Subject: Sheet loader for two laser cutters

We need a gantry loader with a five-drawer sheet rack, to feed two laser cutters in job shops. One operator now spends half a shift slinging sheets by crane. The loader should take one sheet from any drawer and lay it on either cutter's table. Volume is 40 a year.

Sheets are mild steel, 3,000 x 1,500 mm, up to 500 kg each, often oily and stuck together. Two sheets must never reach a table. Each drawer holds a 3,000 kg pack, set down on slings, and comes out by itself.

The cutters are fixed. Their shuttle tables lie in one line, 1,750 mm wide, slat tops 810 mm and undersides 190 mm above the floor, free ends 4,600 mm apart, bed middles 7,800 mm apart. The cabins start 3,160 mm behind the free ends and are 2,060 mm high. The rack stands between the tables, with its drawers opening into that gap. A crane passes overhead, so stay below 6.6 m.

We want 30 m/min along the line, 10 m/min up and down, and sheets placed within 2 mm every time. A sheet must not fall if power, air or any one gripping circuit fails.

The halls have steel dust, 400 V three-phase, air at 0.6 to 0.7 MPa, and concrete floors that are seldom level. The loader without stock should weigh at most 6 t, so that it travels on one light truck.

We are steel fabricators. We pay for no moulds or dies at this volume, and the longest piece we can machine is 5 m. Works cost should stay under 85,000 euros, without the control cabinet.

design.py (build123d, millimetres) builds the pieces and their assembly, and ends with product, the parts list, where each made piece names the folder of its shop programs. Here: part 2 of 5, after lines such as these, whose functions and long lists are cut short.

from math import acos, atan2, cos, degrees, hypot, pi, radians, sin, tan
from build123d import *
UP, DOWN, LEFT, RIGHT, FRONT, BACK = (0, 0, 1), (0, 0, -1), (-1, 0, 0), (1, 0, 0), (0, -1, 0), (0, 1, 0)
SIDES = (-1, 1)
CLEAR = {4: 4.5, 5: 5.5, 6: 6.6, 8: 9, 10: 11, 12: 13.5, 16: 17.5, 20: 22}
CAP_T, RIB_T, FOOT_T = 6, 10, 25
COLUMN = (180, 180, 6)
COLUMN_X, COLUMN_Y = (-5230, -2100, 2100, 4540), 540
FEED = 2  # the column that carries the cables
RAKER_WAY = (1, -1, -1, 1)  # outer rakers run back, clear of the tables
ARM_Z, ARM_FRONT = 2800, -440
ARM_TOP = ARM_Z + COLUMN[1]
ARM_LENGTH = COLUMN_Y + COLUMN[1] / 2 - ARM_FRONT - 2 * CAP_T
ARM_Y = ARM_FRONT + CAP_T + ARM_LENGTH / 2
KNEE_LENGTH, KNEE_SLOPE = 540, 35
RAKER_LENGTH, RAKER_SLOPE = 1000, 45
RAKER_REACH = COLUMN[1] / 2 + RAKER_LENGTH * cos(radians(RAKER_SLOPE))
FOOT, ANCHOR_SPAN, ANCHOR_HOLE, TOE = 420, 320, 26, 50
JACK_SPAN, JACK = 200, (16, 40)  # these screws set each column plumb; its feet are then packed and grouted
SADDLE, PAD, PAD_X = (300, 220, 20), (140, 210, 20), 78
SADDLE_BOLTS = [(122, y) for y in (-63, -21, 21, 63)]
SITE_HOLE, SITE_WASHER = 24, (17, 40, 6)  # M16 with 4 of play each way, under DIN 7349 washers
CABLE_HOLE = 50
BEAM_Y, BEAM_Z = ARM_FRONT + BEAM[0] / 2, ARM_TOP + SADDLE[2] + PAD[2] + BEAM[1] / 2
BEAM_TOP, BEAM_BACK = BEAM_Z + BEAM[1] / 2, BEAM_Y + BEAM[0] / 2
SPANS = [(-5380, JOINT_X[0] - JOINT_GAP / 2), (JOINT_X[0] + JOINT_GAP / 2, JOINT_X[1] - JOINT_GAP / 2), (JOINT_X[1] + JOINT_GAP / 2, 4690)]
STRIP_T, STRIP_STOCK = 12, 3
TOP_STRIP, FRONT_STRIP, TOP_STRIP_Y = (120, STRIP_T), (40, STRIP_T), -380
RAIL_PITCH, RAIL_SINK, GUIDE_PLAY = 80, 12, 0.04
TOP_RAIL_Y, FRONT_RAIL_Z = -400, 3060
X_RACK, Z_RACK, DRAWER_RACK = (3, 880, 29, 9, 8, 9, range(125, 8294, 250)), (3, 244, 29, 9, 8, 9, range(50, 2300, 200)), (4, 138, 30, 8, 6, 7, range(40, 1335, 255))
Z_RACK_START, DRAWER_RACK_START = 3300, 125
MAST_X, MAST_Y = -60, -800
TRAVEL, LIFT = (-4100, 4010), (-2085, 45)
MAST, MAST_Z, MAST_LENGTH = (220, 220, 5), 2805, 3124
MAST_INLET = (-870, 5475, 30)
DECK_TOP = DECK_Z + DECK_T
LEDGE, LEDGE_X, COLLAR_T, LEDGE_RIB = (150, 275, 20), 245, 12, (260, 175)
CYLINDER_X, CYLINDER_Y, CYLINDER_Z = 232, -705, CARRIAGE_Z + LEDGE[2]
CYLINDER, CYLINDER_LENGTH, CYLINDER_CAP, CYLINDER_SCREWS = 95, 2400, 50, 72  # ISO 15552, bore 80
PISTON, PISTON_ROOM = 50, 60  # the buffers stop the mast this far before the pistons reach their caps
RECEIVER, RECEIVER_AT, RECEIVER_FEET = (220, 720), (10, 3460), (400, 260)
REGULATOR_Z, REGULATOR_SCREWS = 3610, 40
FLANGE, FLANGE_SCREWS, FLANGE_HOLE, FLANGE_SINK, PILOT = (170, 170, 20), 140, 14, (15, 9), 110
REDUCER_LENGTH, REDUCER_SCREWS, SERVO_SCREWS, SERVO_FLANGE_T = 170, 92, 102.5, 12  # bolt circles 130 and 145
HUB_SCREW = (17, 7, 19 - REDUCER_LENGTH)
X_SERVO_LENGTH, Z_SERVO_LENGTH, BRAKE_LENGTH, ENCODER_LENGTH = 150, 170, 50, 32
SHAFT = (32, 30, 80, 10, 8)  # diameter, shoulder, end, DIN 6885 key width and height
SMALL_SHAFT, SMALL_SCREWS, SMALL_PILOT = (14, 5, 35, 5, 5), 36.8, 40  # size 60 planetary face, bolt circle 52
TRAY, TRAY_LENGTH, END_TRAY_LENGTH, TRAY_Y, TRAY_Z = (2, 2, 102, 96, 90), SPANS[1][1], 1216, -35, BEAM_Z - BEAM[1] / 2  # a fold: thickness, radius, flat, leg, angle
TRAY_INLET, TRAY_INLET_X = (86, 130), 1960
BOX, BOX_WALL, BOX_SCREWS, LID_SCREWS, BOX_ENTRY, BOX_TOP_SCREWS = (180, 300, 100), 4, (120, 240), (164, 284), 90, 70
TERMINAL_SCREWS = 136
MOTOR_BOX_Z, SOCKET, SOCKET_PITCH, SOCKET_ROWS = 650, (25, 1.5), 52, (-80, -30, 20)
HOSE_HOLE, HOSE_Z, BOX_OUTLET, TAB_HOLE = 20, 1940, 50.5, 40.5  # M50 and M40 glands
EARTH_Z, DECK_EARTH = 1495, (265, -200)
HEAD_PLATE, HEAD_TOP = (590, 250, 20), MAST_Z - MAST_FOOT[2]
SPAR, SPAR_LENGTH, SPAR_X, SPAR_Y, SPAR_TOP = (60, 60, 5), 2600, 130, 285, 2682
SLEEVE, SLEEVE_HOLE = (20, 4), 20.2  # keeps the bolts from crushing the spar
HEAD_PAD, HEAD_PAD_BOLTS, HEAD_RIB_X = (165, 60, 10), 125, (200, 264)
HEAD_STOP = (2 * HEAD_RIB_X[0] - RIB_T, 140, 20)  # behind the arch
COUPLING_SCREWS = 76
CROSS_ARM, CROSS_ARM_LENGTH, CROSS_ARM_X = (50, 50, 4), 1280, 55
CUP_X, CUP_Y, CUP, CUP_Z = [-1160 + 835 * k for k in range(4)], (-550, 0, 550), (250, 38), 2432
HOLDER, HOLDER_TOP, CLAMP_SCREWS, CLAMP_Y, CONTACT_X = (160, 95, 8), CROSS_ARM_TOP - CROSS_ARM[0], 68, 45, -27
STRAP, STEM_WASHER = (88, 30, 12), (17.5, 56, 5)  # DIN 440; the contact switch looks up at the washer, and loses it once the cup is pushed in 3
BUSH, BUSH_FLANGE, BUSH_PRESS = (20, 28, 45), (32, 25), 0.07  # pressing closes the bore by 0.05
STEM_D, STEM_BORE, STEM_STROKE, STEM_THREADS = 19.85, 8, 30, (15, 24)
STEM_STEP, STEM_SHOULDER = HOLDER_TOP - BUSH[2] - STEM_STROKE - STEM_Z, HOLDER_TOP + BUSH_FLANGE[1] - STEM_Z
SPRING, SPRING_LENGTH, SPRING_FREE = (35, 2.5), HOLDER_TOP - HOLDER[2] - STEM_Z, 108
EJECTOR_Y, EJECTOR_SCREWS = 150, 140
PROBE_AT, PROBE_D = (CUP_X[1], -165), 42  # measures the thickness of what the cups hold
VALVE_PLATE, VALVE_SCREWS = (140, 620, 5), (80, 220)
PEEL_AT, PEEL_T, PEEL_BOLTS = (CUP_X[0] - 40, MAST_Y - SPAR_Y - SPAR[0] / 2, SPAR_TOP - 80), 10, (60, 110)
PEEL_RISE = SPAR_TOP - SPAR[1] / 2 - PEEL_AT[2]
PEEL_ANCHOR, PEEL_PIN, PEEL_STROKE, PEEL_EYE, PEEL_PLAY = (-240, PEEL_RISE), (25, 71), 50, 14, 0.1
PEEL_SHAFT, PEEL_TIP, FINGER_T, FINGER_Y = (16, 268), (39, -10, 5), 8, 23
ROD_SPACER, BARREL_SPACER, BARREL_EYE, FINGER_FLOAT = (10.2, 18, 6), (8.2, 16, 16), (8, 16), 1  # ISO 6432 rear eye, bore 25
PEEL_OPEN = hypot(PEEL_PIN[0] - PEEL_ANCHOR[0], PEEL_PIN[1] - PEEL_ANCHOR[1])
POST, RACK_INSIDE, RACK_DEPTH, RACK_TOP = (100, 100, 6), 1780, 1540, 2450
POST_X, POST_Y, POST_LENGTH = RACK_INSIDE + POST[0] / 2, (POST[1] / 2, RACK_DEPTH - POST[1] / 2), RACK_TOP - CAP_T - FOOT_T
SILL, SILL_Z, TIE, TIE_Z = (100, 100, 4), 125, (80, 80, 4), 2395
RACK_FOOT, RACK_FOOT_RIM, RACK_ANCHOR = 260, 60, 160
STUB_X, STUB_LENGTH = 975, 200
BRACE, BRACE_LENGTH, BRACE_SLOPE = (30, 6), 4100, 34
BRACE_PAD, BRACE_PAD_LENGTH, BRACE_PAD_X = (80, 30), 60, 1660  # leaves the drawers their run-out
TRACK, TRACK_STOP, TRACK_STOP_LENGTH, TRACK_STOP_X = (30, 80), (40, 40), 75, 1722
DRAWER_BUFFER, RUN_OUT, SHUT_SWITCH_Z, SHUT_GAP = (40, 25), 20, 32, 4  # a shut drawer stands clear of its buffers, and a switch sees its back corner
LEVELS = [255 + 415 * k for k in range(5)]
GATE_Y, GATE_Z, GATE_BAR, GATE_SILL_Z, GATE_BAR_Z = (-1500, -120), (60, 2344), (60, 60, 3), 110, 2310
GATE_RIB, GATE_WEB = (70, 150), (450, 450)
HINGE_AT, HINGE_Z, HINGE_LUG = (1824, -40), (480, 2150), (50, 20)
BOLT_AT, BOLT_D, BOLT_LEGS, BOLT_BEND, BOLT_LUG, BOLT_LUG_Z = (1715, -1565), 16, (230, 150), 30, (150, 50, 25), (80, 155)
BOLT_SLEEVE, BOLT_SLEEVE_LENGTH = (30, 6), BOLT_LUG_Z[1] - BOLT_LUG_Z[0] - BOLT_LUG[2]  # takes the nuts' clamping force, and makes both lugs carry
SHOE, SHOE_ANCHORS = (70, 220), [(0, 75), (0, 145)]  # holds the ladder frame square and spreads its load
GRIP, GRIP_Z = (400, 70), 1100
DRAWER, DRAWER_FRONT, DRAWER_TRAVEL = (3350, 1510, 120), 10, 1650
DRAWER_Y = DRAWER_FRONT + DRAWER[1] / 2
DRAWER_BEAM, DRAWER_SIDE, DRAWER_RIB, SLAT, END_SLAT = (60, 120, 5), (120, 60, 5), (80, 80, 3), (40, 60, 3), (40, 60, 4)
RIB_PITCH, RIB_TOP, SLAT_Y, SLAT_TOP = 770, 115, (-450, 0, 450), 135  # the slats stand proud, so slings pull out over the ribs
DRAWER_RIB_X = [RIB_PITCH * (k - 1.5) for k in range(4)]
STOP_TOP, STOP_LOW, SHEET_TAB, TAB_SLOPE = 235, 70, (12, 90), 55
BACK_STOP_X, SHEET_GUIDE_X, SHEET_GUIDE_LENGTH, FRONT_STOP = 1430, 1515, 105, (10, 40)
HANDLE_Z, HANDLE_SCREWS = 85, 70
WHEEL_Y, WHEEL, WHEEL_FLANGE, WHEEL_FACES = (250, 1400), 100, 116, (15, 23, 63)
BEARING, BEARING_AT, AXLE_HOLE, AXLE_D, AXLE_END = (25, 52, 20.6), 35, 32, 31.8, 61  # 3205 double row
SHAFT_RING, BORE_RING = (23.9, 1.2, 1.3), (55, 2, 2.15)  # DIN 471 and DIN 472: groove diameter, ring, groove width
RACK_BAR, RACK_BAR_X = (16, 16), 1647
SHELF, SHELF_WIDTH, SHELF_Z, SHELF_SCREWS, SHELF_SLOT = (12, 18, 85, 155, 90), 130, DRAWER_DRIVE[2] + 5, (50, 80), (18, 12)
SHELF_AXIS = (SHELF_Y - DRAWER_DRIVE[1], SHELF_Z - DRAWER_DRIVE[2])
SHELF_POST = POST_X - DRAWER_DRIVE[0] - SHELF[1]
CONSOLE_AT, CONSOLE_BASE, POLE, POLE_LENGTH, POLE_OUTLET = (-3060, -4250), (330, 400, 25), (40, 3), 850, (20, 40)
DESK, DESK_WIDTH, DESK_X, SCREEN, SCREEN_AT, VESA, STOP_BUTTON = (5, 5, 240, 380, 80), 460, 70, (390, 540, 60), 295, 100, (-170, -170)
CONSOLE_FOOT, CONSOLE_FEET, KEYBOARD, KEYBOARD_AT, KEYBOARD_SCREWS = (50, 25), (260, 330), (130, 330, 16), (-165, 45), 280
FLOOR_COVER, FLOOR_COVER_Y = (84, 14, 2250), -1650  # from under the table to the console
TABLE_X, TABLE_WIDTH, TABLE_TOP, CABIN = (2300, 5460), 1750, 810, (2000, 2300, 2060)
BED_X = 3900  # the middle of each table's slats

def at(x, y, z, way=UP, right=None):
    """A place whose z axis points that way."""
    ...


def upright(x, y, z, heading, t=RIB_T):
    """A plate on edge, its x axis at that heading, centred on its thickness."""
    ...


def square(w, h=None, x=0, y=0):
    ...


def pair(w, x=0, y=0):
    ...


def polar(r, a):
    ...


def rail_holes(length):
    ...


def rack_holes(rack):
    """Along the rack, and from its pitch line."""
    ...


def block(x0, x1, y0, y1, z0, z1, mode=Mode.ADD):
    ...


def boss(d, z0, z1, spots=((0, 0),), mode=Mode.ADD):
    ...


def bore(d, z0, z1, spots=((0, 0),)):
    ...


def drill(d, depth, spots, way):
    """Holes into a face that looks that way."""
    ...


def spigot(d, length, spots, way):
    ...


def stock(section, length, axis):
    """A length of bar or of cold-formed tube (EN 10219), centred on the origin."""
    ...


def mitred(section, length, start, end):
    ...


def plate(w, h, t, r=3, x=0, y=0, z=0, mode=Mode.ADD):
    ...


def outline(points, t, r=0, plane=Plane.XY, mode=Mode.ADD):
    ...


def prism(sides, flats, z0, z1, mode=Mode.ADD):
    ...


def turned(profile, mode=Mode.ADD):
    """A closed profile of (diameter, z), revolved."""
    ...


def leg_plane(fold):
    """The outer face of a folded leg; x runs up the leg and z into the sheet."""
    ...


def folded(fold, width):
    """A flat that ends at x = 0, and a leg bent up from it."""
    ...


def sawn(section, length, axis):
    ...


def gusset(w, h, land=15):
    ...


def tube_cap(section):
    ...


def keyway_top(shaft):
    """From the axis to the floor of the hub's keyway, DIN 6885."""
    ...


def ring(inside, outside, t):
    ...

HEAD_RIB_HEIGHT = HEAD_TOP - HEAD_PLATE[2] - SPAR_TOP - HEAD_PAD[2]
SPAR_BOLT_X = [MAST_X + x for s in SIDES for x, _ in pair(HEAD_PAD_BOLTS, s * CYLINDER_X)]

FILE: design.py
def make_head_rib():
    half, flat = SPAR_Y + SPAR[0] / 2 - 5, HEAD_PLATE[1] / 2 + 40
    with BuildPart() as piece:
        with BuildSketch():
            with BuildLine():
                Polyline((0, 0), (half, 0), (half, 20))
                RadiusArc((half, 20), (flat, HEAD_RIB_HEIGHT), -230)
                Line((flat, HEAD_RIB_HEIGHT), (0, HEAD_RIB_HEIGHT))
                mirror(about=Plane.YZ)
            make_face()
        extrude(amount=RIB_T, dir=UP)
    return piece.part


def make_head_pad():
    with BuildPart() as piece:
        plate(*HEAD_PAD, 5)
        bore(CLEAR[10], 0, HEAD_PAD[2], pair(HEAD_PAD_BOLTS))
    return piece.part


def make_head_stop():
    with BuildPart() as piece:
        plate(*HEAD_STOP, 8)
    return piece.part


def make_spar():
    with BuildPart() as piece:
        stock(SPAR, SPAR_LENGTH, "X")
        bore(SLEEVE_HOLE, -SPAR[1], SPAR[1], [(x - SPAR_X, 0) for x in SPAR_BOLT_X])
        drill(SLEEVE_HOLE, SPAR[0], [(PEEL_AT[0] + x - SPAR_X, -SPAR[0] / 2, 0) for x in PEEL_BOLTS], FRONT)
    return piece.part


def make_spar_sleeve():
    with BuildPart() as piece:
        Cylinder(SLEEVE[0] / 2, SPAR[0])
        Hole(SLEEVE[0] / 2 - SLEEVE[1])
    return piece.part


def make_cross_arm():
    with BuildPart() as piece:
        stock(CROSS_ARM, CROSS_ARM_LENGTH, "Y")
        bore(4, 0, CROSS_ARM[0], [(0, y) for y, _ in pair(EJECTOR_SCREWS, EJECTOR_Y)])
    return piece.part


def make_spar_cap():
    return tube_cap(SPAR)


def make_cross_arm_cap():
    return tube_cap(CROSS_ARM)


def make_valve_plate():
    with BuildPart() as piece:
        plate(*VALVE_PLATE, 5)
        bore(5, 0, VALVE_PLATE[2], square(*VALVE_SCREWS))
    return piece.part


def make_cup_holder():
    with BuildPart() as piece:
        plate(*HOLDER, 12, x=25, y=20)
        bore(BUSH[1], 0, HOLDER[2])
        bore(8, 0, HOLDER[2], pair(CLAMP_SCREWS, CROSS_ARM_X, CLAMP_Y))
        bore(12, 0, HOLDER[2], [(CONTACT_X, 0)])  # M12 x 1 for the sheet contact switch
    return piece.part


def make_holder_strap():
    with BuildPart() as piece:
        plate(*STRAP, 5)
        bore(CLEAR[8], 0, STRAP[2], pair(CLAMP_SCREWS))
    return piece.part


BUSH_OUTSIDE = [(BUSH[1] - 1, -BUSH[2]), (BUSH[1] + BUSH_PRESS, 1.5 - BUSH[2]), (BUSH[1] + BUSH_PRESS, 0), (BUSH_FLANGE[0], 0), BUSH_FLANGE]
BUSH_INSIDE = [(BUSH[0] + 1, -BUSH[2]), (BUSH[0], 0.5 - BUSH[2]), (BUSH[0], BUSH_FLANGE[1])]


def make_stem_bush():
    with BuildPart() as piece:
        turned(BUSH_OUTSIDE + BUSH_INSIDE[::-1])
    return piece.part


STEM_TOP = STEM_SHOULDER + STEM_THREADS[1]
STEM_LOWER = [(13.6, -STEM_THREADS[0]), (16, 1.2 - STEM_THREADS[0]), (16, 0), (BUSH[1], 0)]
STEM_UPPER = [(13.6, STEM_TOP), (16, STEM_TOP - 1.2), (16, STEM_SHOULDER), (STEM_D - 0.6, STEM_SHOULDER), (STEM_D, STEM_SHOULDER - 0.6), (STEM_D, STEM_STEP), (BUSH[1], STEM_STEP)]


def make_cup_stem():
    with BuildPart() as piece:
        turned([(STEM_BORE, -STEM_THREADS[0]), *STEM_LOWER, *STEM_UPPER[::-1], (STEM_BORE, STEM_TOP)])  # M16 x 1.5 at both ends; the bore leads the vacuum
    return piece.part


def make_stem_spring():
    return ring(SPRING[0] - 2 * SPRING[1], SPRING[0], SPRING_LENGTH)


def make_peeler_arm():
    x, high = PEEL_ANCHOR
    with BuildPart() as piece:
        under = [(x - 34, high), (x + 50, -34), (20, -20), (36, high - 22), (PEEL_BOLTS[1] + 20, high - 22)]
        over = [(PEEL_BOLTS[1] + 20, high + 22), (40, high + 22), (-22, 12), (x + 66, -4), (x - 4, high + 28)]
        outline(under + over, PEEL_T, 10)
        bore(10, 0, PEEL_T)
        bore(6, 0, PEEL_T, [PEEL_ANCHOR])
        bore(CLEAR[10], 0, PEEL_T, [(x, PEEL_RISE) for x in PEEL_BOLTS])
    return piece.part


def make_peeler_lug():
    reach = CUP_X[0] + CROSS_ARM_X - CROSS_ARM[0] / 2 - PEEL_AT[0]
    with BuildPart() as piece:
        plate(reach + 16, 36, PEEL_T, 3, x=reach / 2 - 8, y=-3)
        bore(10, 0, PEEL_T)
    return piece.part


def make_peeler_shaft():
    d, half = PEEL_SHAFT[0], PEEL_SHAFT[1] / 2
    with BuildPart() as piece:
        boss(d, -half, half)
        for s in SIDES:
            bore(8, s * half, s * (half - 20))
    return piece.part


def make_peeler_crank():
    with BuildPart() as piece:
        with BuildSketch():
            SlotCenterPoint((PEEL_PIN[0] / 2, PEEL_PIN[1] / 2), PEEL_PIN, 28)
        extrude(amount=PEEL_T)
        bore(PEEL_SHAFT[0] + PEEL_PLAY, 0, PEEL_T)
        bore(8, 0, PEEL_T, [PEEL_PIN])
    return piece.part


def make_peeler_finger():
    x, y, r = PEEL_TIP
    with BuildPart() as piece:
        with BuildSketch():
            with BuildLine():
                Polyline((x, y + r), (19, y + r - 1), (13, 0))
                ThreePointArc((13, 0), (0, 13), (-13, 0))
                Polyline((-13, 0), (-13, -12), (0, -24), (x, y - r))
                ThreePointArc((x, y - r), (x + r, y), (x, y + r))
            make_face()
        extrude(amount=FINGER_T, dir=UP)
        bore(PEEL_SHAFT[0] + PEEL_PLAY, 0, FINGER_T)
    return piece.part


def make_rod_spacer():
    return ring(*ROD_SPACER)


def make_barrel_spacer():
    return ring(*BARREL_SPACER)


# Rack and ladder frames

SIDE_LENGTH = RACK_DEPTH - 2 * POST[1]
MID_POST_Z = (SILL_Z + SILL[1] / 2, TIE_Z - TIE[1] / 2)
GATE_LENGTH = GATE_Y[1] - GATE_Y[0] - TIE[1]
GATE_MID_Z = (GATE_SILL_Z + TIE[1] / 2, GATE_BAR_Z - GATE_BAR[1] / 2)
HALF_BRACE_MITRE = 90 - 2 * BRACE_SLOPE
HALF_BRACE_LENGTH = BRACE_LENGTH / 2 - 16
TRACK_TOP = (DRAWER[2] - WHEEL) / 2
TRACK_STOP_Z = TRACK_TOP + TRACK_STOP_LENGTH / 2


def make_rack_post():
    return sawn(POST, POST_LENGTH, "Z")


def make_drive_post():
    with BuildPart() as piece:
        stock(POST, POST_LENGTH, "Z")
        shelves = [spot for level in LEVELS for spot in square(*SHELF_SCREWS, y=level + SHELF_Z)]
        for d, screws in ((10, shelves), (6, [(0, EARTH_Z)])):
            drill(d, POST[2], [(x, POST[1] / 2, z - FOOT_T - POST_LENGTH / 2) for x, z in screws], BACK)
    return piece.part


def make_middle_post():
    return sawn(TIE, MID_POST_Z[1] - MID_POST_Z[0], "Z")


def make_post_cap():
    return tube_cap(POST)


def make_rack_foot():
    with BuildPart() as piece:
        plate(RACK_FOOT, RACK_FOOT, FOOT_T, 15, RACK_FOOT / 2 - RACK_FOOT_RIM, RACK_FOOT / 2 - RACK_FOOT_RIM)
        bore(ANCHOR_HOLE, 0, FOOT_T, [(RACK_ANCHOR, RACK_ANCHOR)])
    return piece.part


def make_long_sill():
    return sawn(SILL, 2 * RACK_INSIDE, "X")


def make_side_sill():
    return sawn(SILL, SIDE_LENGTH, "Y")


def make_sill_stub():
    return sawn(POST, STUB_LENGTH, "Y")


def make_long_tie():
    return sawn(TIE, 2 * RACK_INSIDE, "X")


def make_side_tie():
    return sawn(TIE, SIDE_LENGTH, "Y")


def make_long_brace():
    return sawn(BRACE, BRACE_LENGTH, "Z")


def make_half_brace():
    with BuildPart() as piece:
        mitred(BRACE, HALF_BRACE_LENGTH, HALF_BRACE_MITRE, 0)
    return piece.part


def make_brace_pad():
    return sawn(BRACE_PAD, BRACE_PAD_LENGTH, "Z")


def make_track():
    return sawn(TRACK, RACK_DEPTH, "Y")


def buffer_post():
    stock(TRACK_STOP, TRACK_STOP_LENGTH, "Z")
    drill(8, TRACK_STOP[1], [(0, TRACK_STOP[1] / 2, DRAWER[2] / 2 - TRACK_STOP_Z)], BACK)


def make_track_stop():
    with BuildPart() as piece:
        buffer_post()
    return piece.part


def make_switch_stop():
    with BuildPart() as piece:
        buffer_post()
        drill(12, TRACK_STOP[0], [(TRACK_STOP[0] / 2, 0, SHUT_SWITCH_Z - TRACK_STOP_Z)], RIGHT)  # M12 x 1
    return piece.part


def make_ladder_post():
    return sawn(TIE, GATE_Z[1] - GATE_Z[0], "Z")


def make_ladder_stile():
    return sawn(GATE_BAR, GATE_MID_Z[1] - GATE_MID_Z[0], "Z")


def make_ladder_sill():
    return sawn(TIE, GATE_LENGTH, "Y")


def make_ladder_top():
    return sawn(GATE_BAR, GATE_LENGTH, "Y")


def make_ladder_cap():
    return tube_cap(TIE)


def make_ladder_rib():
    return gusset(*GATE_RIB)


def make_ladder_web():
    return gusset(*GATE_WEB, land=30)


def make_frame_lug():
    w, t = HINGE_LUG
    with BuildPart() as piece:
        block(-w / 2, w / 2, 0, -HINGE_AT[1], 0, t)
        boss(w, 0, t)
        bore(21, 0, t)
    return piece.part


def make_floor_pin_lug():
    with BuildPart() as piece:
        plate(*BOLT_LUG, 5, x=BOLT_LUG[0] / 2 - BOLT_LUG[1] / 2)
        bore(CLEAR[BOLT_D], 0, BOLT_LUG[2])
    return piece.part


def make_floor_pin_sleeve():
    with BuildPart() as piece:
        Cylinder(BOLT_SLEEVE[0] / 2, BOLT_SLEEVE_LENGTH)
        Hole(BOLT_SLEEVE[0] / 2 - BOLT_SLEEVE[1])
    return piece.part


def make_pin_shoe():
    with BuildPart() as piece:
        plate(*SHOE, FOOT_T, 15, y=(SHOE[1] - SHOE[0]) / 2)
        bore(CLEAR[BOLT_D], 0, FOOT_T)
        bore(ANCHOR_HOLE, 0, FOOT_T, SHOE_ANCHORS)
    return piece.part


def bent_rod(*corners):
    with BuildPart() as piece:
        with BuildLine(Plane.XZ):
            FilletPolyline(*corners, radius=BOLT_BEND)
        with BuildSketch():
            Circle(BOLT_D / 2)
        sweep()
    return piece.part


def make_floor_pin():
    return bent_rod((0, 0), (0, BOLT_LEGS[0]), BOLT_LEGS[::-1])


def make_ladder_handle():
    return bent_rod((0, 0), (0, GRIP[1]), GRIP, (GRIP[0], 0))


def make_motor_shelf():
    with BuildPart() as piece:
        folded(SHELF, SHELF_WIDTH)
        bore(SMALL_PILOT + 0.5, 0, SHELF[0], [SHELF_AXIS])
        bore(CLEAR[5], 0, SHELF[0], square(SMALL_SCREWS, None, *SHELF_AXIS))
        with BuildSketch(Plane(leg_plane(SHELF))):
            with Locations(*square(*SHELF_SCREWS, x=SHELF_POST)):
                SlotOverall(*SHELF_SLOT, rotation=90)
        extrude(amount=SHELF[0], mode=Mode.SUBTRACT)
    return piece.part


# Drawers

DRAWER_INSIDE = (DRAWER[0] - 2 * DRAWER_SIDE[1], DRAWER[1] - 2 * DRAWER_BEAM[0])
END_SLAT_LENGTH = (DRAWER_INSIDE[0] - DRAWER_RIB[1]) / 2 - DRAWER_RIB_X[-1]
BACK_STOP_LENGTH = STOP_TOP - STOP_LOW - 10


def make_drawer_front():
    with BuildPart() as piece:
        stock(DRAWER_BEAM, DRAWER[0] - 2 * CAP_T, "X")
        drill(5, DRAWER_BEAM[2], [(x, -DRAWER_BEAM[0] / 2, HANDLE_Z - DRAWER[2] / 2) for x, _ in pair(HANDLE_SCREWS)], FRONT)
    return piece.part


def make_drawer_back():
    return sawn(DRAWER_BEAM, DRAWER[0] - 2 * CAP_T, "X")


def make_drawer_cap():
    return tube_cap(DRAWER_BEAM)


def make_drawer_side():
    with BuildPart() as piece:
        stock(DRAWER_SIDE, DRAWER_INSIDE[1], "Y")
        drill(AXLE_HOLE, DRAWER_SIDE[1], [(DRAWER_SIDE[1] / 2, y - DRAWER_Y, 0) for y in WHEEL_Y], RIGHT)
    return piece.part


def make_rack_bar():
    with BuildPart() as piece:
        stock(RACK_BAR, DRAWER_INSIDE[1], "Y")
        drill(6, RACK_BAR[1], [(RACK_BAR[1] / 2, DRAWER_RACK_START + s - DRAWER_Y, 0) for s, _ in rack_holes(DRAWER_RACK)], RIGHT)
    return piece.part


def make_drawer_rib():
    return sawn(DRAWER_RIB, DRAWER_INSIDE[1], "Y")


def make_drawer_slat():
    return sawn(SLAT, RIB_PITCH - DRAWER_RIB[1], "X")


def make_end_slat():
    return sawn(END_SLAT, END_SLAT_LENGTH, "X")


def make_sheet_stop():
    with BuildPart() as piece:
        mitred(SHEET_TAB, BACK_STOP_LENGTH, 0, TAB_SLOPE)
    return piece.part


def make_sheet_guide():
    with BuildPart() as piece:
        mitred(SHEET_TAB, SHEET_GUIDE_LENGTH, 0, TAB_SLOPE)
    return piece.part


def make_front_stop():
    """On edge to the front"""
    face, out = FRONT_STOP
    with BuildPart() as piece:
        outline([(0, STOP_LOW - 30), (out / 2, STOP_LOW - 30), (out, DRAWER[2]), (out, STOP_TOP), (out - 12, STOP_TOP), (face, STOP_TOP - 25), (face, DRAWER[2] + face), (0, DRAWER[2])], RIB_T)
    return piece.part


BEARING_END = BEARING_AT + BEARING[2]
AXLE_PROFILE = [(BEARING[0] - 1.5, AXLE_END), (BEARING[0] + 0.01, AXLE_END - 1.5), (BEARING[0] + 0.01, BEARING_AT), (AXLE_D, BEARING_AT), (AXLE_D, 1 - DRAWER_SIDE[1] - 5), (AXLE_D - 2, -DRAWER_SIDE[1] - 5)]
WHEEL_OUTSIDE = [(WHEEL - 2, WHEEL_FACES[2]), (WHEEL, WHEEL_FACES[2] - 1), (WHEEL, WHEEL_FACES[1]), (WHEEL_FLANGE - 2, WHEEL_FACES[1]), (WHEEL_FLANGE, WHEEL_FACES[1] - 1), (WHEEL_FLANGE, WHEEL_FACES[0])]
WHEEL_INSIDE = [(BEARING[1] + 1.5, WHEEL_FACES[2]), (BEARING[1] - 0.02, WHEEL_FACES[2] - 1), (BEARING[1] - 0.02, BEARING_AT), (46, BEARING_AT), (46, WHEEL_FACES[0])]


def make_wheel_axle():
    with BuildPart() as piece:
        turned([(0, AXLE_END), *AXLE_PROFILE, (0, AXLE_PROFILE[-1][1])])
        turned([(SHAFT_RING[0], BEARING_END), (AXLE_D, BEARING_END), (AXLE_D, BEARING_END + SHAFT_RING[2]), (SHAFT_RING[0], BEARING_END + SHAFT_RING[2])], Mode.SUBTRACT)
    return piece.part


def make_wheel():
    with BuildPart() as piece:
        turned(WHEEL_OUTSIDE + WHEEL_INSIDE[::-1])
        bore(BORE_RING[0], BEARING_END, BEARING_END + BORE_RING[2])
    return piece.part


# Console

def make_console_base():
    with BuildPart() as piece:
        plate(*CONSOLE_BASE, 30)
        bore(8, 0, CONSOLE_BASE[2], square(*CONSOLE_FEET))
    return piece.part


def make_console_pole():
    with BuildPart() as piece:
        boss(POLE[0], -POLE_LENGTH / 2, POLE_LENGTH / 2)
        bore(POLE[0] - 2 * POLE[1], -POLE_LENGTH / 2, POLE_LENGTH / 2)
        drill(POLE_OUTLET[0], POLE[0] / 2, [(0, POLE[0] / 2, POLE_OUTLET[1] - POLE_LENGTH / 2)], BACK)  # cable outlet
    return piece.part


KEYBOARD_HOLES = [(0, y) for y, _ in pair(KEYBOARD_SCREWS)]
DESK_HOLES = [(22, -DESK_X, 0), (22.5, *STOP_BUTTON)]  # cable way; IEC 60947 cut-out for a 22 mm button
DESK_HOLES += [(CLEAR[5], KEYBOARD_AT[0], KEYBOARD_AT[1] + y) for _, y in KEYBOARD_HOLES]


def make_console_desk():
    with BuildPart() as piece:
        folded(DESK, DESK_WIDTH)
        for d, x, y in DESK_HOLES:
            bore(d, 0, DESK[0], [(x, y)])
        with Locations(leg_plane(DESK)):
            bore(CLEAR[4], 0, DESK[0], square(VESA, x=SCREEN_AT))  # VESA 100
    return piece.part


# Standard parts, to their outer and mounting sizes; balls, gears, windings and seals inside them are left off

def cap_screw(d, length):
    head, key = {4: (7, 3), 5: (8.5, 4), 6: (10, 5), 8: (13, 6), 10: (16, 8), 12: (18, 10)}[d]
    with BuildPart() as piece:
        boss(d, -length, 0)
        boss(head, 0, d)
        prism(6, key, 0.45 * d, d, Mode.SUBTRACT)
    return piece.part


def button_screw(d, length):
    head, high = {5: 9.5, 6: 10.5}[d], 0.55 * d
    with BuildPart() as piece:
        turned([(0, -length), (d, -length), (d, 0), (head, 0), (head, 0.8), (d - 1, high), (0, high)])
        prism(6, d - 2, 1.2, high, Mode.SUBTRACT)
    return piece.part


FLATS = {6: 10, 10: 16, 12: 18, 16: 24, 20: 30, 22: 30, 40: 48, 50: 58}


def hex_bolt(d, length):
    with BuildPart() as piece:
        boss(d, -length, 0)
        prism(6, FLATS[d], 0, {10: 6.4, 12: 7.5, 16: 10, 20: 12.5}[d])
    return piece.part


def nut(d, height):
    with BuildPart() as piece:
        prism(6, FLATS[d], 0, height)
        bore(d, 0, height)
    return piece.part


def pin(d, z0, z1):
    with BuildPart() as piece:
        boss(d, z0, z1)
        chamfer(piece.edges().filter_by(GeomType.CIRCLE), 1)
    return piece.part


def circlip(inside, outside, t):
    with BuildPart() as piece:
        add(ring(inside, outside, t))
        block(0, outside, -outside / 8, outside / 8, 0, t, Mode.SUBTRACT)
    return piece.part


PIVOTS = {"Finger pivot": (10, 12), "Rod pivot": (10, 20), "Barrel pivot": (8, 35)}  # ISO 7379 shoulders


def shoulder_screw(d, length):
    head, top = {8: (13, length + 5.5), 10: (16, length + 7)}[d]
    with BuildPart() as piece:
        boss(d - 2, -d - 3, 0)
        boss(d - 0.04, 0, length + 2 * PEEL_PLAY)
        boss(head, length + 2 * PEEL_PLAY, top)
        prism(6, d / 2, top - 3, top, Mode.SUBTRACT)
    return piece.part


def buffer(d, height, stud):
    with BuildPart() as piece:
        turned([(0, -12), (stud, -12), (stud, 0), (d, 0), (d, height - 6), (d - 8, height), (0, height)])
    return piece.part


def rail_section(guide, play=0):
    w, h = guide[0] / 2 + play, guide[1]
    side = [(w, 0), (w, h - 19 + play), (w - 4, h - 15 + play), (w - 4, h - 11 - play), (w, h - 7 - play), (w, h + play)]
    return side + [(-y, z) for y, z in side[::-1]]


def profile_rail(guide, length):
    spots = [(s, 0) for s in rail_holes(length)]
    with BuildPart() as piece:
        outline(rail_section(guide), length, plane=Plane.YZ)
        bore(CLEAR[8], 0, guide[1], spots)
        bore(14, guide[1] - RAIL_SINK, guide[1], spots)
    return piece.part


def runner_block(guide):
    _, _, top, width, length, screws, depth = guide
    with BuildPart() as piece:
        block(15 - length / 2, length / 2 - 15, -width / 2, width / 2, 7, top)
        block(-length / 2, length / 2, 1 - width / 2, width / 2 - 1, 7, top - 2)  # ball returns and wipers
        outline(rail_section(guide, GUIDE_PLAY), length, plane=Plane.YZ.offset(-length / 2), mode=Mode.SUBTRACT)
        bore(8, top - depth, top, square(screws))
    return piece.part


def gear_rack(rack):
    module, teeth, side, _, screw, sink, _ = rack
    pitch, slope = pi * module, tan(radians(20))
    tooth = [(pitch / 2 + s * (pitch / 4 - y * slope), y) for s, y in ((-1, -1.25 * module), (-1, module), (1, module), (1, -1.25 * module))]
    edge = [(0, -1.25 * module), *[(k * pitch + x, y) for k in range(teeth) for x, y in tooth], (teeth * pitch, -1.25 * module)]
    with BuildPart() as piece:
        outline([(0, module - side), (teeth * pitch, module - side), *edge[::-1]], side)
        with Locations(*[(x, y, side) for x, y in rack_holes(rack)]):
            CounterBoreHole(CLEAR[screw] / 2, screw - 0.5, sink, side)
    return piece.part


def key_shape(shaft, mode=Mode.ADD):
    d, shoulder, end, w, h = shaft
    with BuildSketch(Plane.YZ.offset(keyway_top(shaft) - 0.3 - h)) as face:
        with Locations((0, (shoulder + end) / 2)):
            SlotOverall(end - shoulder - 5, w, rotation=90)
    extrude(face.sketch, amount=h, mode=mode)


def parallel_key(shaft):
    with BuildPart() as piece:
        key_shape(shaft)
    return piece.part


def reducer_case():
    back = -REDUCER_LENGTH
    with BuildPart() as piece:
        plate(115, 115, 14, 10, z=-14)
        boss(PILOT - 0.03, 0, 12)
        boss(114, back + 30, -14)
        plate(130, 130, 30, 20, z=back)
        turned([(0, 12), (40.1, 12), (40.1, -39.9), (90.1, -39.9), (90.1, -100), (20.1, -100), (20.1, -109.9), (52.1, -109.9), (52.1, back + 7.9), (30, back + 7.9), (30, back + 6), (PILOT, back + 6), (PILOT, back), (0, back)], Mode.SUBTRACT)
        bore(8, -14, 0, square(REDUCER_SCREWS))
        bore(8, back, back + 18, square(SERVO_SCREWS))
        drill(12, 65, [(HUB_SCREW[0], 65, HUB_SCREW[2])], BACK)
    return piece.part


def reducer_output():
    d, shoulder, end = SHAFT[:3]
    with BuildPart() as piece:
        turned([(0, -99.9), (90, -99.9), (90, -40), (40, -40), (40, shoulder), (d - 0.02, shoulder), (d - 0.02, end - 1), (d - 2, end), (0, end)])
        key_shape(SHAFT, Mode.SUBTRACT)
        bore(12, end - 28, end)
    return piece.part


def reducer_input():
    with BuildPart() as piece:
        turned([(0, -100.5), (20, -100.5), (20, -110), (52, -110), (52, 8 - REDUCER_LENGTH), (22, 8 - REDUCER_LENGTH), (22, 56 - REDUCER_LENGTH), (0, 56 - REDUCER_LENGTH)])
        block(0, 26, -0.75, 0.75, -REDUCER_LENGTH, 56 - REDUCER_LENGTH, Mode.SUBTRACT)  # slit clamp hub for the motor shaft
        drill(9, 20, [HUB_SCREW], FRONT)
        drill(CLEAR[5], HUB_SCREW[1], [HUB_SCREW], BACK)
        drill(5, 30, [HUB_SCREW], BACK)
    return piece.part


def servo_stator(length):
    with BuildPart() as piece:
        plate(130, 130, SERVO_FLANGE_T, 20, z=-SERVO_FLANGE_T)
        boss(PILOT - 0.03, 0, 5)
        prism(8, 128, -length, -SERVO_FLANGE_T)
        spigot(30, 30, [(0, 60, 30 - length)], BACK)  # keyed M23 socket: power and brake
        turned([(0, 5), (25.1, 5), (25.1, -24.9), (71, -24.9), (71, 24.9 - length), (25.1, 24.9 - length), (25.1, -length), (0, -length)], Mode.SUBTRACT)
        bore(CLEAR[8], -SERVO_FLANGE_T, 0, square(SERVO_SCREWS))
    return piece.part


def servo_rotor(length):
    tail = -length - BRAKE_LENGTH
    with BuildPart() as piece:
        turned([(0, 55), (22, 55), (22, 5), (25, 5), (25, -25), (70, -25), (70, 25 - length), (25, 25 - length), (25, tail + 2), (9, tail + 2), (9, tail - 15), (0, tail - 15)])
    return piece.part


def servo_brake():
    with BuildPart() as piece:
        prism(8, 124, -BRAKE_LENGTH, 0)
        bore(25.2, -BRAKE_LENGTH, 0)
    return piece.part

def servo_encoder():
    with BuildPart() as piece:
        turned([(9.2, 0), (96, 0), (90, -ENCODER_LENGTH), (0, -ENCODER_LENGTH), (0, -18), (9.2, -18)])
        spigot(20, 25, [(0, 40, -ENCODER_LENGTH / 2)], BACK)  # keyed M17 socket
    return piece.part


DRAWER_SOCKET = (-44, 150, -107)


def drawer_motor():
    z = DRAWER_SOCKET[2]
    with BuildPart() as piece:
        boss(SMALL_PILOT, 0, 3)
        boss(59, z, 0)
        block(-30, 30, -30, 165, z - 30, z + 30)  # bevel stage and motor
        spigot(54, 16, [(0, 165, z)], BACK)
        spigot(16, 16, [DRAWER_SOCKET], RIGHT)  # keyed socket: power, earth, brake and encoder
        turned([(0, 3), (17.1, 3), (17.1, -19.9), (40.1, -19.9), (40.1, -50.1), (0, -50.1)], Mode.SUBTRACT)
        bore(5, -10, 0, square(SMALL_SCREWS))
    return piece.part


def drawer_motor_shaft():
    d, shoulder, end = SMALL_SHAFT[:3]
    with BuildPart() as piece:
        turned([(0, -50), (40, -50), (40, -20), (17, -20), (17, shoulder), (d - 0.02, shoulder), (d - 0.02, end - 0.5), (d - 1, end), (0, end)])
        key_shape(SMALL_SHAFT, Mode.SUBTRACT)
        bore(5, end - 12, end)
    return piece.part


CYLINDER_PORT = 25
ROD_END = HEAD_TOP + 12 - CYLINDER_Z


def balance_barrel():
    top = CYLINDER_LENGTH - CYLINDER_CAP
    with BuildPart() as piece:
        plate(CYLINDER, CYLINDER, CYLINDER_CAP, 10)
        plate(CYLINDER - 2, CYLINDER - 2, top, 18)
        plate(CYLINDER, CYLINDER, CYLINDER_CAP, 10, z=top)
        with Locations((0, 0, CYLINDER_LENGTH / 2)), PolarLocations(CYLINDER / 2 - 1, 4), GridLocations(1, 24, 1, 2):
            Box(8, 6, top - CYLINDER_CAP, mode=Mode.SUBTRACT)  # sensor slots
        boss(45, -LEDGE[2], 0)
        bore(80, CYLINDER_CAP, top)
        bore(25.1, -LEDGE[2], CYLINDER_CAP)
        bore(36, 15, top + 35)  # cushion chambers
        drill(12, CYLINDER / 2, [(0, CYLINDER / 2, z) for z in (CYLINDER_PORT, top + CYLINDER_PORT)], BACK)  # G3/8 with cartridges: air below, breather above
        bore(10, 0, 18, square(CYLINDER_SCREWS))
    return piece.part


def balance_rod():
    crown = CYLINDER_LENGTH - CYLINDER_CAP - PISTON_ROOM - LIFT[1]
    with BuildPart() as piece:
        turned([(0, ROD_END), (20, ROD_END), (20, ROD_END + 40), (25, ROD_END + 40), (25, crown - PISTON), (79.9, crown - PISTON), (79.9, crown), (0, crown)])
    return piece.part


def rod_coupling():
    with BuildPart() as piece:
        plate(100, 56, 15, 10)
        prism(6, 36, 15, 36)
        bore(20, 8, 36)
        bore(CLEAR[10], 0, 15, pair(COUPLING_SCREWS))
    return piece.part


RECEIVER_PORTS = (-160, 160, 240)  # to both cylinders, and from the regulator


def air_receiver():
    r, half, low = RECEIVER[0] / 2, RECEIVER[1] / 2, DECK_TOP - RECEIVER_AT[1]
    with BuildPart() as piece:
        for x, _ in pair(RECEIVER_FEET[0]):
            plate(40, RECEIVER_FEET[1] + 30, 5, 5, x=x, z=low)
            block(x - 20, x + 20, -60, 60, low, -80)
        for wall, mode in ((0, Mode.ADD), (3, Mode.SUBTRACT)):
            with BuildSketch():
                RectangleRounded(2 * (half - wall), 2 * (r - wall), 75 - wall)
                split(bisect_by=Plane.XZ)
            revolve(axis=Axis.X, mode=mode)
        boss(26, r - 3, r + 15, [(x, 0) for x in RECEIVER_PORTS])
        boss(22, r - 3, r + 45, [(-RECEIVER_PORTS[2], 0)])  # safety valve
        boss(20, -r - 30, 3 - r, [(half - 90, 0)])  # drain cock
        bore(12, r - 10, r + 15, [(x, 0) for x in RECEIVER_PORTS])
        bore(CLEAR[8], low, low + 5, square(*RECEIVER_FEET))
    return piece.part


REGULATOR_PORT, REGULATOR_INLET, REGULATOR_BRANCH = (35, 190, 42), 70, (53, 190, 64)


def filter_regulator():
    x, y, z = REGULATOR_PORT
    with BuildPart() as piece:
        plate(64, 240, 4, 6, y=105)
        block(-x, x, y - 30, y + 30, 4, z + 35)
        spigot(56, 120, [(0, y - 30, z)], FRONT)  # bowl
        spigot(48, 70, [(0, y + 30, z)], BACK)  # locking knob
        boss(42, z + 35, z + 52, [(0, y)])  # gauge with pressure switch
        block(x, REGULATOR_INLET, y - 22, y + 22, z - 22, REGULATOR_BRANCH[2])  # inlet module: a branch, or the shut-off valve and its exhaust
        drill(12, x + REGULATOR_INLET, [(REGULATOR_INLET, y, z)], RIGHT)
        drill(10, REGULATOR_BRANCH[2] - z, [REGULATOR_BRANCH], UP)
        bore(CLEAR[6], 0, 4, pair(REGULATOR_SCREWS))
    return piece.part


def lubricator():
    with BuildPart() as piece:
        plate(90, 50, 12, 8)
        turned([(0, 12), (50, 12), (50, 30), (135, 50), (150, 70), (150, 235), (125, 255), (70, 262), (60, 295), (0, 295)])
        bore(5, 0, 12, pair(BOX_TOP_SCREWS))
    return piece.part


def grommet(hole, wall):
    with BuildPart() as piece:
        turned([(hole - 3, -2), (hole + 8, -2), (hole + 10, 0), (hole, 0), (hole, wall), (hole + 10, wall), (hole + 8, wall + 2), (hole - 3, wall + 2)])
    return piece.part


GROMMETS = {  # hole and wall
    "Plate grommet": (CABLE_HOLE, RIB_T),
    "Arm grommet": (CABLE_HOLE, COLUMN[2]),
    "Hose grommet": (HOSE_HOLE, COLUMN[2]),
    "Desk grommet": (DESK_HOLES[0][0], DESK[0]),
    "Mast grommet": (MAST_INLET[2], MAST[2]),
}


def blind_grommet():
    with BuildPart() as piece:
        add(grommet(BOX_OUTLET, BOX_WALL))
        boss(BOX_OUTLET, BOX_WALL, BOX_WALL + 2)
    return piece.part


def pole_bush():
    d = POLE_OUTLET[0]
    with BuildPart() as piece:
        turned([(d - 4, -8), (d - 1, -8), (d + 0.6, -7), (d + 0.6, 0), (d + 6, 0), (d + 6, 2), (d - 4, 2)])
    return piece.part


GLANDS = {"Box gland": (50, 36), "Tab gland": (40, 24)}  # EN 62444 thread, and the room for the cables; the insert that grips them is left off
GLAND_THREAD, LUG_END = 18, (22, 0, 3)


def gland(d, room):
    with BuildPart() as piece:
        turned([(0, -GLAND_THREAD), (d, -GLAND_THREAD), (d, 0), (d + 4, 0), (d + 4, 26), (room + 6, 36), (0, 36)])
        prism(6, FLATS[d], 0, 8)
        bore(room, -GLAND_THREAD, 36)
    return piece.part


def earth_lug():
    with BuildPart() as piece:
        boss(12, 0, 1)
        block(0, 14, -2.5, 2.5, 0, 1)
        spigot(5.6, 11, [LUG_END], LEFT)
        bore(6.4, 0, 1)
    return piece.part


def box_shell():
    (w, h, deep), wall = BOX, BOX_WALL
    plate(w, h, deep, 8)
    plate(w - 2 * wall, h - 2 * wall, deep, 4, z=wall, mode=Mode.SUBTRACT)
    boss(14, wall, deep, square(*LID_SCREWS))
    bore(5, deep - 12, deep, square(*LID_SCREWS))
    bore(CLEAR[6], 0, wall, square(*BOX_SCREWS))
    bore(CABLE_HOLE, 0, wall, [(0, -BOX_ENTRY)])
    drill(BOX_OUTLET, wall, [(-w / 2, BOX_ENTRY, deep / 2)], LEFT)


def motor_box():
    with BuildPart() as piece:
        box_shell()
    return piece.part


def enclosure():
    _, h, deep = BOX
    with BuildPart() as piece:
        box_shell()
        boss(12, BOX_WALL, 12, pair(TERMINAL_SCREWS))
        bore(5, 2, 12, pair(TERMINAL_SCREWS))
        drill(25, BOX_WALL, [(0, h / 2, deep / 2)], BACK)
        drill(CLEAR[5], BOX_WALL, [(x, h / 2, deep / 2) for x, _ in pair(BOX_TOP_SCREWS)], BACK)
    return piece.part


SOCKET_TAIL = 18


def motor_socket():
    with BuildPart() as piece:
        turned([(0, -SOCKET_TAIL), (20, -SOCKET_TAIL), (20, -8), (SOCKET[0], -8), (SOCKET[0], 0), (23, 0), (23, 24), (19, 24), (19, 8), (0, 8)])
        prism(6, 30, 0, 5)
        block(8, 10, -1.5, 1.5, 8, 24)  # key
    return piece.part


def enclosure_lid():
    with BuildPart() as piece:
        plate(BOX[0], BOX[1], BOX_WALL, 8)
        bore(CLEAR[5], 0, BOX_WALL, square(*LID_SCREWS))
    return piece.part


def terminal_rail(slices):
    with BuildPart() as piece:
        plate(TERMINAL_SCREWS + 14, 35, 4, 2)
        block(-60, 60, -20, 20, 4, 46)
        with Locations((0, 0, 49)), GridLocations(120 / slices, 1, slices, 1):
            Box(120 / slices - 1, 28, 6)
        bore(CLEAR[5], 0, 4, pair(TERMINAL_SCREWS))
    return piece.part


def supply_socket():
    with BuildPart() as piece:
        plate(120, 56, 12, 4)
        plate(104, 44, 30, 4, z=12)
        plate(94, 34, 20, 3, z=22, mode=Mode.SUBTRACT)
        block(40, 47, 10, 17, 22, 42)  # key
        bore(5, 0, 12, pair(BOX_TOP_SCREWS))
    return piece.part


SWITCH_LENGTH, REFERENCE_LENGTH, CONTACT_LENGTH, CONTACT_STATION = 85, 60, 50, 4


def proximity_switch(length):
    with BuildPart() as piece:
        boss(12, 0, length - 10)
        boss(10, length - 10, length)
    return piece.part


def drag_chain(chain, r, lengths):
    w, h, wall, pitch, spacing, screw = chain
    runs, fixed = list(zip(lengths, (-r, r))), lengths[0] - pitch / 2
    with BuildPart() as piece:
        for high, wide, mode in ((h, w, Mode.ADD), (h - 2 * wall, w - 2 * wall - 2, Mode.SUBTRACT)):
            with BuildSketch(Plane.XZ):
                Circle(r + high / 2)
                Circle(r - high / 2, mode=Mode.SUBTRACT)
                Rectangle(4 * r, 4 * r, align=(Align.MIN, Align.CENTER), mode=Mode.SUBTRACT)
                for length, z in runs:
                    with Locations((0, z)):
                        Rectangle(length, high, align=(Align.MIN, Align.CENTER))
            extrude(amount=wide / 2, both=True, mode=mode)
        gaps = [Pos(pitch * (k + 0.5), 0, z) for length, z in runs for k in range(int(length // pitch) - 1)]
        with Locations(*gaps, *[Rot(0, -a, 0) * Pos(0, 0, r) for a in (30, 90, 150)], Pos(fixed, 0, 2 * wall - r)):
            Box(0.6 * pitch, w - 2 * wall - 2, h + 2 * wall, mode=Mode.SUBTRACT)
        bore(CLEAR[screw], -r - h, -r, [(fixed, y) for y, _ in pair(spacing)])
    return piece.part


CHAIN_PLAY = 0.2


def chain_end(chain, bracket):
    """The moving bracket, astride the last link; the pins between them are left off"""
    (w, h, _, _, spacing, screw), (length, floor) = chain, bracket
    with BuildPart() as piece:
        block(-length / 2, length / 2, -w / 2 - 3, w / 2 + 3, -h / 2, h / 2 + floor)
        chamfer(piece.edges().filter_by(Axis.X).group_by(Axis.Z)[-1], 3)
        block(-length / 2, length / 2, -w / 2 - CHAIN_PLAY, w / 2 + CHAIN_PLAY, -h / 2, h / 2 + CHAIN_PLAY, Mode.SUBTRACT)
        bore(screw, 0, h / 2 + floor, [(0, y) for y, _ in pair(spacing)])
    return piece.part


def tray_grommet():
    (w, h), t = TRAY_INLET, TRAY[0]
    with BuildPart() as piece:
        plate(w, h, t, 10)
        for z in (-2, t):
            plate(w + 10, h + 10, 2, 15, z=z)
        plate(w - 3, h - 3, t + 4, 8.5, z=-2, mode=Mode.SUBTRACT)
    return piece.part


def suction_cup():
    d, h = CUP
    with BuildPart() as piece:
        turned([(d - 6, 0), (d, 0), (d, 3), (d - 25, 18), (d - 50, 28), (44, 32), (40, h), (16, h), (16, h - 17), (STEM_BORE, h - 17), (STEM_BORE, 10), (d - 35, 10)])
    return piece.part


def sheet_probe():
    with BuildPart() as piece:
        turned([(0, 0), (PROBE_D - 4, 0), (PROBE_D, 2), (PROBE_D, CUP[1]), (16, CUP[1]), (16, CUP[1] - 17), (0, CUP[1] - 17)])
    return piece.part


CUP_PORT = (24, 24)


def cup_valve():
    with BuildPart() as piece:
        prism(6, 24, 0, 14)
        boss(22, 14, 34)
        spigot(15, CUP_PORT[0], [(0, 0, CUP_PORT[1])], LEFT)
        block(-3, 3, -14, 14, 34, 42)
        bore(16, 0, 13)
        bore(STEM_BORE, 13, 29)
        drill(7, CUP_PORT[0], [(-CUP_PORT[0], 0, CUP_PORT[1])], LEFT)
    return piece.part


EJECTOR_PORTS, EJECTOR_INLETS = [(-17, -36, 20), (0, 60, 30), (-17, 36, 20)], [(-8, -60, 28), (8, -60, 28)]  # to three cups; suction air and blow-off air


def ejector():
    with BuildPart() as piece:
        plate(34, EJECTOR_SCREWS + 16, 5, 4)
        block(-17, 17, -60, 60, 5, 42)
        block(-14, 14, 15, 55, 42, 56)  # vacuum switch
        boss(24, 42, 56, [(0, -30)])  # silencer
        drill(8, 10, EJECTOR_PORTS[::2], LEFT)
        drill(8, 10, EJECTOR_PORTS[1:2], BACK)
        drill(8, 10, EJECTOR_INLETS, FRONT)
        bore(CLEAR[4], 0, 5, [(0, y) for y, _ in pair(EJECTOR_SCREWS)])
    return piece.part


def valve_terminal():
    with BuildPart() as piece:
        plate(100, VALVE_SCREWS[1] + 20, 5, 4)
        block(-50, 50, -100, 100, 5, 40)
        with Locations((0, 0, 47)), GridLocations(1, 20, 1, 10):
            Box(90, 18, 14)  # the bus node and nine valves
        bore(CLEAR[5], 0, 5, square(*VALVE_SCREWS))
    return piece.part


BARREL_END, BARREL_PORTS = PEEL_STROKE + 88, (30, PEEL_STROKE + 75)


def peeler_barrel():
    with BuildPart() as piece:
        boss(22, -BARREL_EYE[1] / 2, BARREL_EYE[1] / 2)
        block(0, 20, -9, 9, -BARREL_EYE[1] / 2, BARREL_EYE[1] / 2)
        spigot(27, BARREL_END - 18, [(18, 0, 0)], RIGHT)
        drill(25, PEEL_STROKE + 20, [(40, 0, 0)], LEFT)
        drill(10.1, 30, [(BARREL_END, 0, 0)], RIGHT)
        spigot(10, 10, [(x, 12, 0) for x in BARREL_PORTS], BACK)
        bore(BARREL_EYE[0] + 0.03, -BARREL_EYE[1], BARREL_EYE[1])
    return piece.part


def peeler_rod():
    with BuildPart() as piece:
        spigot(24.9, 20, [(PEEL_STROKE + 40, 0, 0)], RIGHT)
        spigot(10, PEEL_OPEN - PEEL_STROKE - 60, [(PEEL_STROKE + 60, 0, 0)], RIGHT)
        boss(24, -PEEL_EYE / 2, PEEL_EYE / 2, [(PEEL_OPEN, 0)])
        bore(10.03, -PEEL_EYE, PEEL_EYE, [(PEEL_OPEN, 0)])
    return piece.part


def drawer_handle():
    with BuildPart() as piece:
        plate(HANDLE_SCREWS + 18, 44, 5, 12)
        outline([(-28, 5), (-28, 40), (28, 40), (28, 5), (21, 5), (21, 31), (-21, 31), (-21, 5)], 20, plane=Plane.XZ.offset(-10))
        bore(CLEAR[5], 0, 5, pair(HANDLE_SCREWS))
    return piece.part


def touch_screen():
    with BuildPart() as piece:
        plate(*SCREEN, 12)
        plate(SCREEN[0] - 60, SCREEN[1] - 50, 2, 3, z=SCREEN[2] - 2, mode=Mode.SUBTRACT)
        bore(4, 0, 10, square(VESA))
    return piece.part


def stop_button():
    with BuildPart() as piece:
        turned([(0, -40), (20, -40), (20, -14), (22, -14), (22, 0), (30, 0), (30, 10), (22, 12), (22, 20), (40, 20), (40, 28), (28, 34), (0, 34)])
    return piece.part


def keyboard():
    with BuildPart() as piece:
        plate(*KEYBOARD, 6)
        with Locations((0, 0, KEYBOARD[2] + 1.5)), GridLocations(19, 19, 5, 16):
            Box(16, 16, 3)
        bore(5, 0, 10, KEYBOARD_HOLES)
    return piece.part


def floor_cover():
    w, h, length = FLOOR_COVER
    with BuildPart() as piece:
        outline([(-w / 2, 0), (-9, 0), (-9, 9), (9, 9), (9, 0), (w / 2, 0), (w / 2, 2), (12, h), (-12, h), (-w / 2, 2)], length, plane=Plane.XZ)
    return piece.part


def laser_cutter():
    """Shuttle table and the near end of the cabin; x runs from the table's free end"""
    length, half = TABLE_X[1] - TABLE_X[0], TABLE_WIDTH / 2
    with BuildPart() as piece:
        block(0, length - 620, -half, half, 190, 550)
        block(0, length, -half, half, 300, 550)
        block(130, length, 25 - half, half - 25, 550, 640)
        block(40, length, -half, half, 580, TABLE_TOP - 50)
        with Locations((BED_X - TABLE_X[0], 0, TABLE_TOP - 25)), GridLocations(75, 1, 41, 1):
            Box(12, TABLE_WIDTH - 150, 50)
        for x, y in square(length - 700, TABLE_WIDTH - 130, length / 2 - 270):
            block(x - 60, x + 60, y - 60, y + 60, 70, 190)
            boss(30, 15, 70, [(x, y)])
            boss(90, 0, 15, [(x, y)])
        for y, z in square(TABLE_WIDTH, 230, y=555):
            block(0, length, y - 6, y + 6, z - 6, z + 6, Mode.SUBTRACT)  # seams of the side covers
        block(length, length + CABIN[0], -CABIN[1] / 2, CABIN[1] / 2, 0, CABIN[2])
        block(length, length + 300, -half - 150, half + 150, 660, TABLE_TOP + 50, Mode.SUBTRACT)  # way in for the table
        block(length, length + 300, -half - 150, half + 150, 40, 200, Mode.SUBTRACT)  # scrap opening
        block(length - 250, length, CABIN[1] / 2 - 60, CABIN[1] / 2, 205, 660)  # apron
        block(length + 30, length + 230, CABIN[1] / 2, CABIN[1] / 2 + 150, 970, 1330)  # control box
    return piece.part


# Where the copies stand

def on(places, spots, z=0, way=UP):
    """Fasteners at those spots of each place."""
    return [place * at(x, y, z, way) for place in places for x, y in spots]


def lifted(places, z):
    return [place * Pos(0, 0, z) for place in places]


def sloped(start, way, right, length):
    return at(*(Vector(start) + Vector(way) * length / 2), way, right)


def rolled(along, rack, radius):
    """The pinion's turn that sets a tooth into a gap, that far along the rack."""
    return degrees(along % (pi * rack[0]) / radius)


AT = {}
ON_MAST = Pos(MAST_X, 0, 0)
COLUMNS = [Pos(x, COLUMN_Y, 0) * Rot(0, 0, 90 - 90 * way) for x, way in zip(COLUMN_X, RAKER_WAY)]
KNEE_COS, KNEE_SIN = polar(1, radians(KNEE_SLOPE))
RAKER_COS, RAKER_SIN = polar(1, radians(RAKER_SLOPE))
AT["Column foot"] = COLUMNS
AT["Raker foot"] = [c * Pos(0, RAKER_REACH + TOE, 0) for c in COLUMNS]
AT["Column"] = [Pos(x, COLUMN_Y, (FOOT_T + ARM_Z) / 2) for x in COLUMN_X]
AT["Feed column"] = [AT["Column"].pop(FEED)]
AT["Raker"] = [c * sloped((0, COLUMN[1] / 2, FOOT_T + RAKER_LENGTH * RAKER_SIN), (0, RAKER_COS, -RAKER_SIN), (0, RAKER_SIN, RAKER_COS), RAKER_LENGTH) for c in COLUMNS]
AT["Foot rib"] = [c * Pos(0, y, FOOT_T) * Rot(0, 0, a) * upright(COLUMN[0] / 2, 0, 0, 0) for c in COLUMNS for y, a in ((0, 0), (0, 180), (0, 270), (RAKER_REACH - 20, 0), (RAKER_REACH - 20, 180))]
AT["Column arm"] = [Pos(x, ARM_Y, ARM_Z + COLUMN[1] / 2) for x in COLUMN_X]
AT["Arm cap"] = [arm * at(0, s * ARM_LENGTH / 2, 0, (0, s, 0)) for arm in AT["Column arm"] for s in SIDES]
AT["Knee brace"] = [sloped((x, COLUMN_Y - COLUMN[1] / 2, ARM_Z - KNEE_LENGTH * KNEE_SIN), (0, -KNEE_COS, KNEE_SIN), (0, KNEE_SIN, KNEE_COS), KNEE_LENGTH) for x in COLUMN_X]
AT["Saddle"] = [Pos(x, BEAM_Y, ARM_TOP) for x in COLUMN_X]
AT["Saddle rib"] = [saddle * Rot(180, 0, 0) * upright(s * COLUMN[0] / 2, y, 0, 90 - 90 * s) for saddle in AT["Saddle"][1:3] for s in SIDES for y, _ in pair(SADDLE[1] - 30)]
AT["Jack screw"] = on(AT["Column foot"], square(ANCHOR_SPAN, JACK_SPAN), JACK[1]) + on(AT["Raker foot"], pair(ANCHOR_SPAN, y=JACK_SPAN / 2), JACK[1])
AT["Beam pad"] = [saddle * Rot(0, 0, a) * Pos(0, 0, SADDLE[2]) for saddle in AT["Saddle"] for a in (180, 0)]
AT["Saddle washer"] = on(AT["Beam pad"], SADDLE_BOLTS, -SADDLE[2], DOWN)
AT["Saddle bolt"] = lifted(AT["Saddle washer"], SITE_WASHER[2])

SPAN_NAMES = ("Left", "Middle", "Right")
for name, span in zip(SPAN_NAMES, SPANS):
    AT[f"{name} beam"] = [Pos(sum(span) / 2, BEAM_Y, BEAM_Z)]
    AT[f"{name} top strip"] = [Pos(sum(span) / 2, TOP_STRIP_Y, BEAM_TOP + STRIP_T / 2)]
    AT[f"{name} front strip"] = [at(sum(span) / 2, ARM_FRONT - STRIP_T / 2, FRONT_RAIL_Z, FRONT)]
AT["Beam cap"] = [at(SPANS[0][0], BEAM_Y, BEAM_Z, LEFT), at(SPANS[2][1], BEAM_Y, BEAM_Z, RIGHT)]
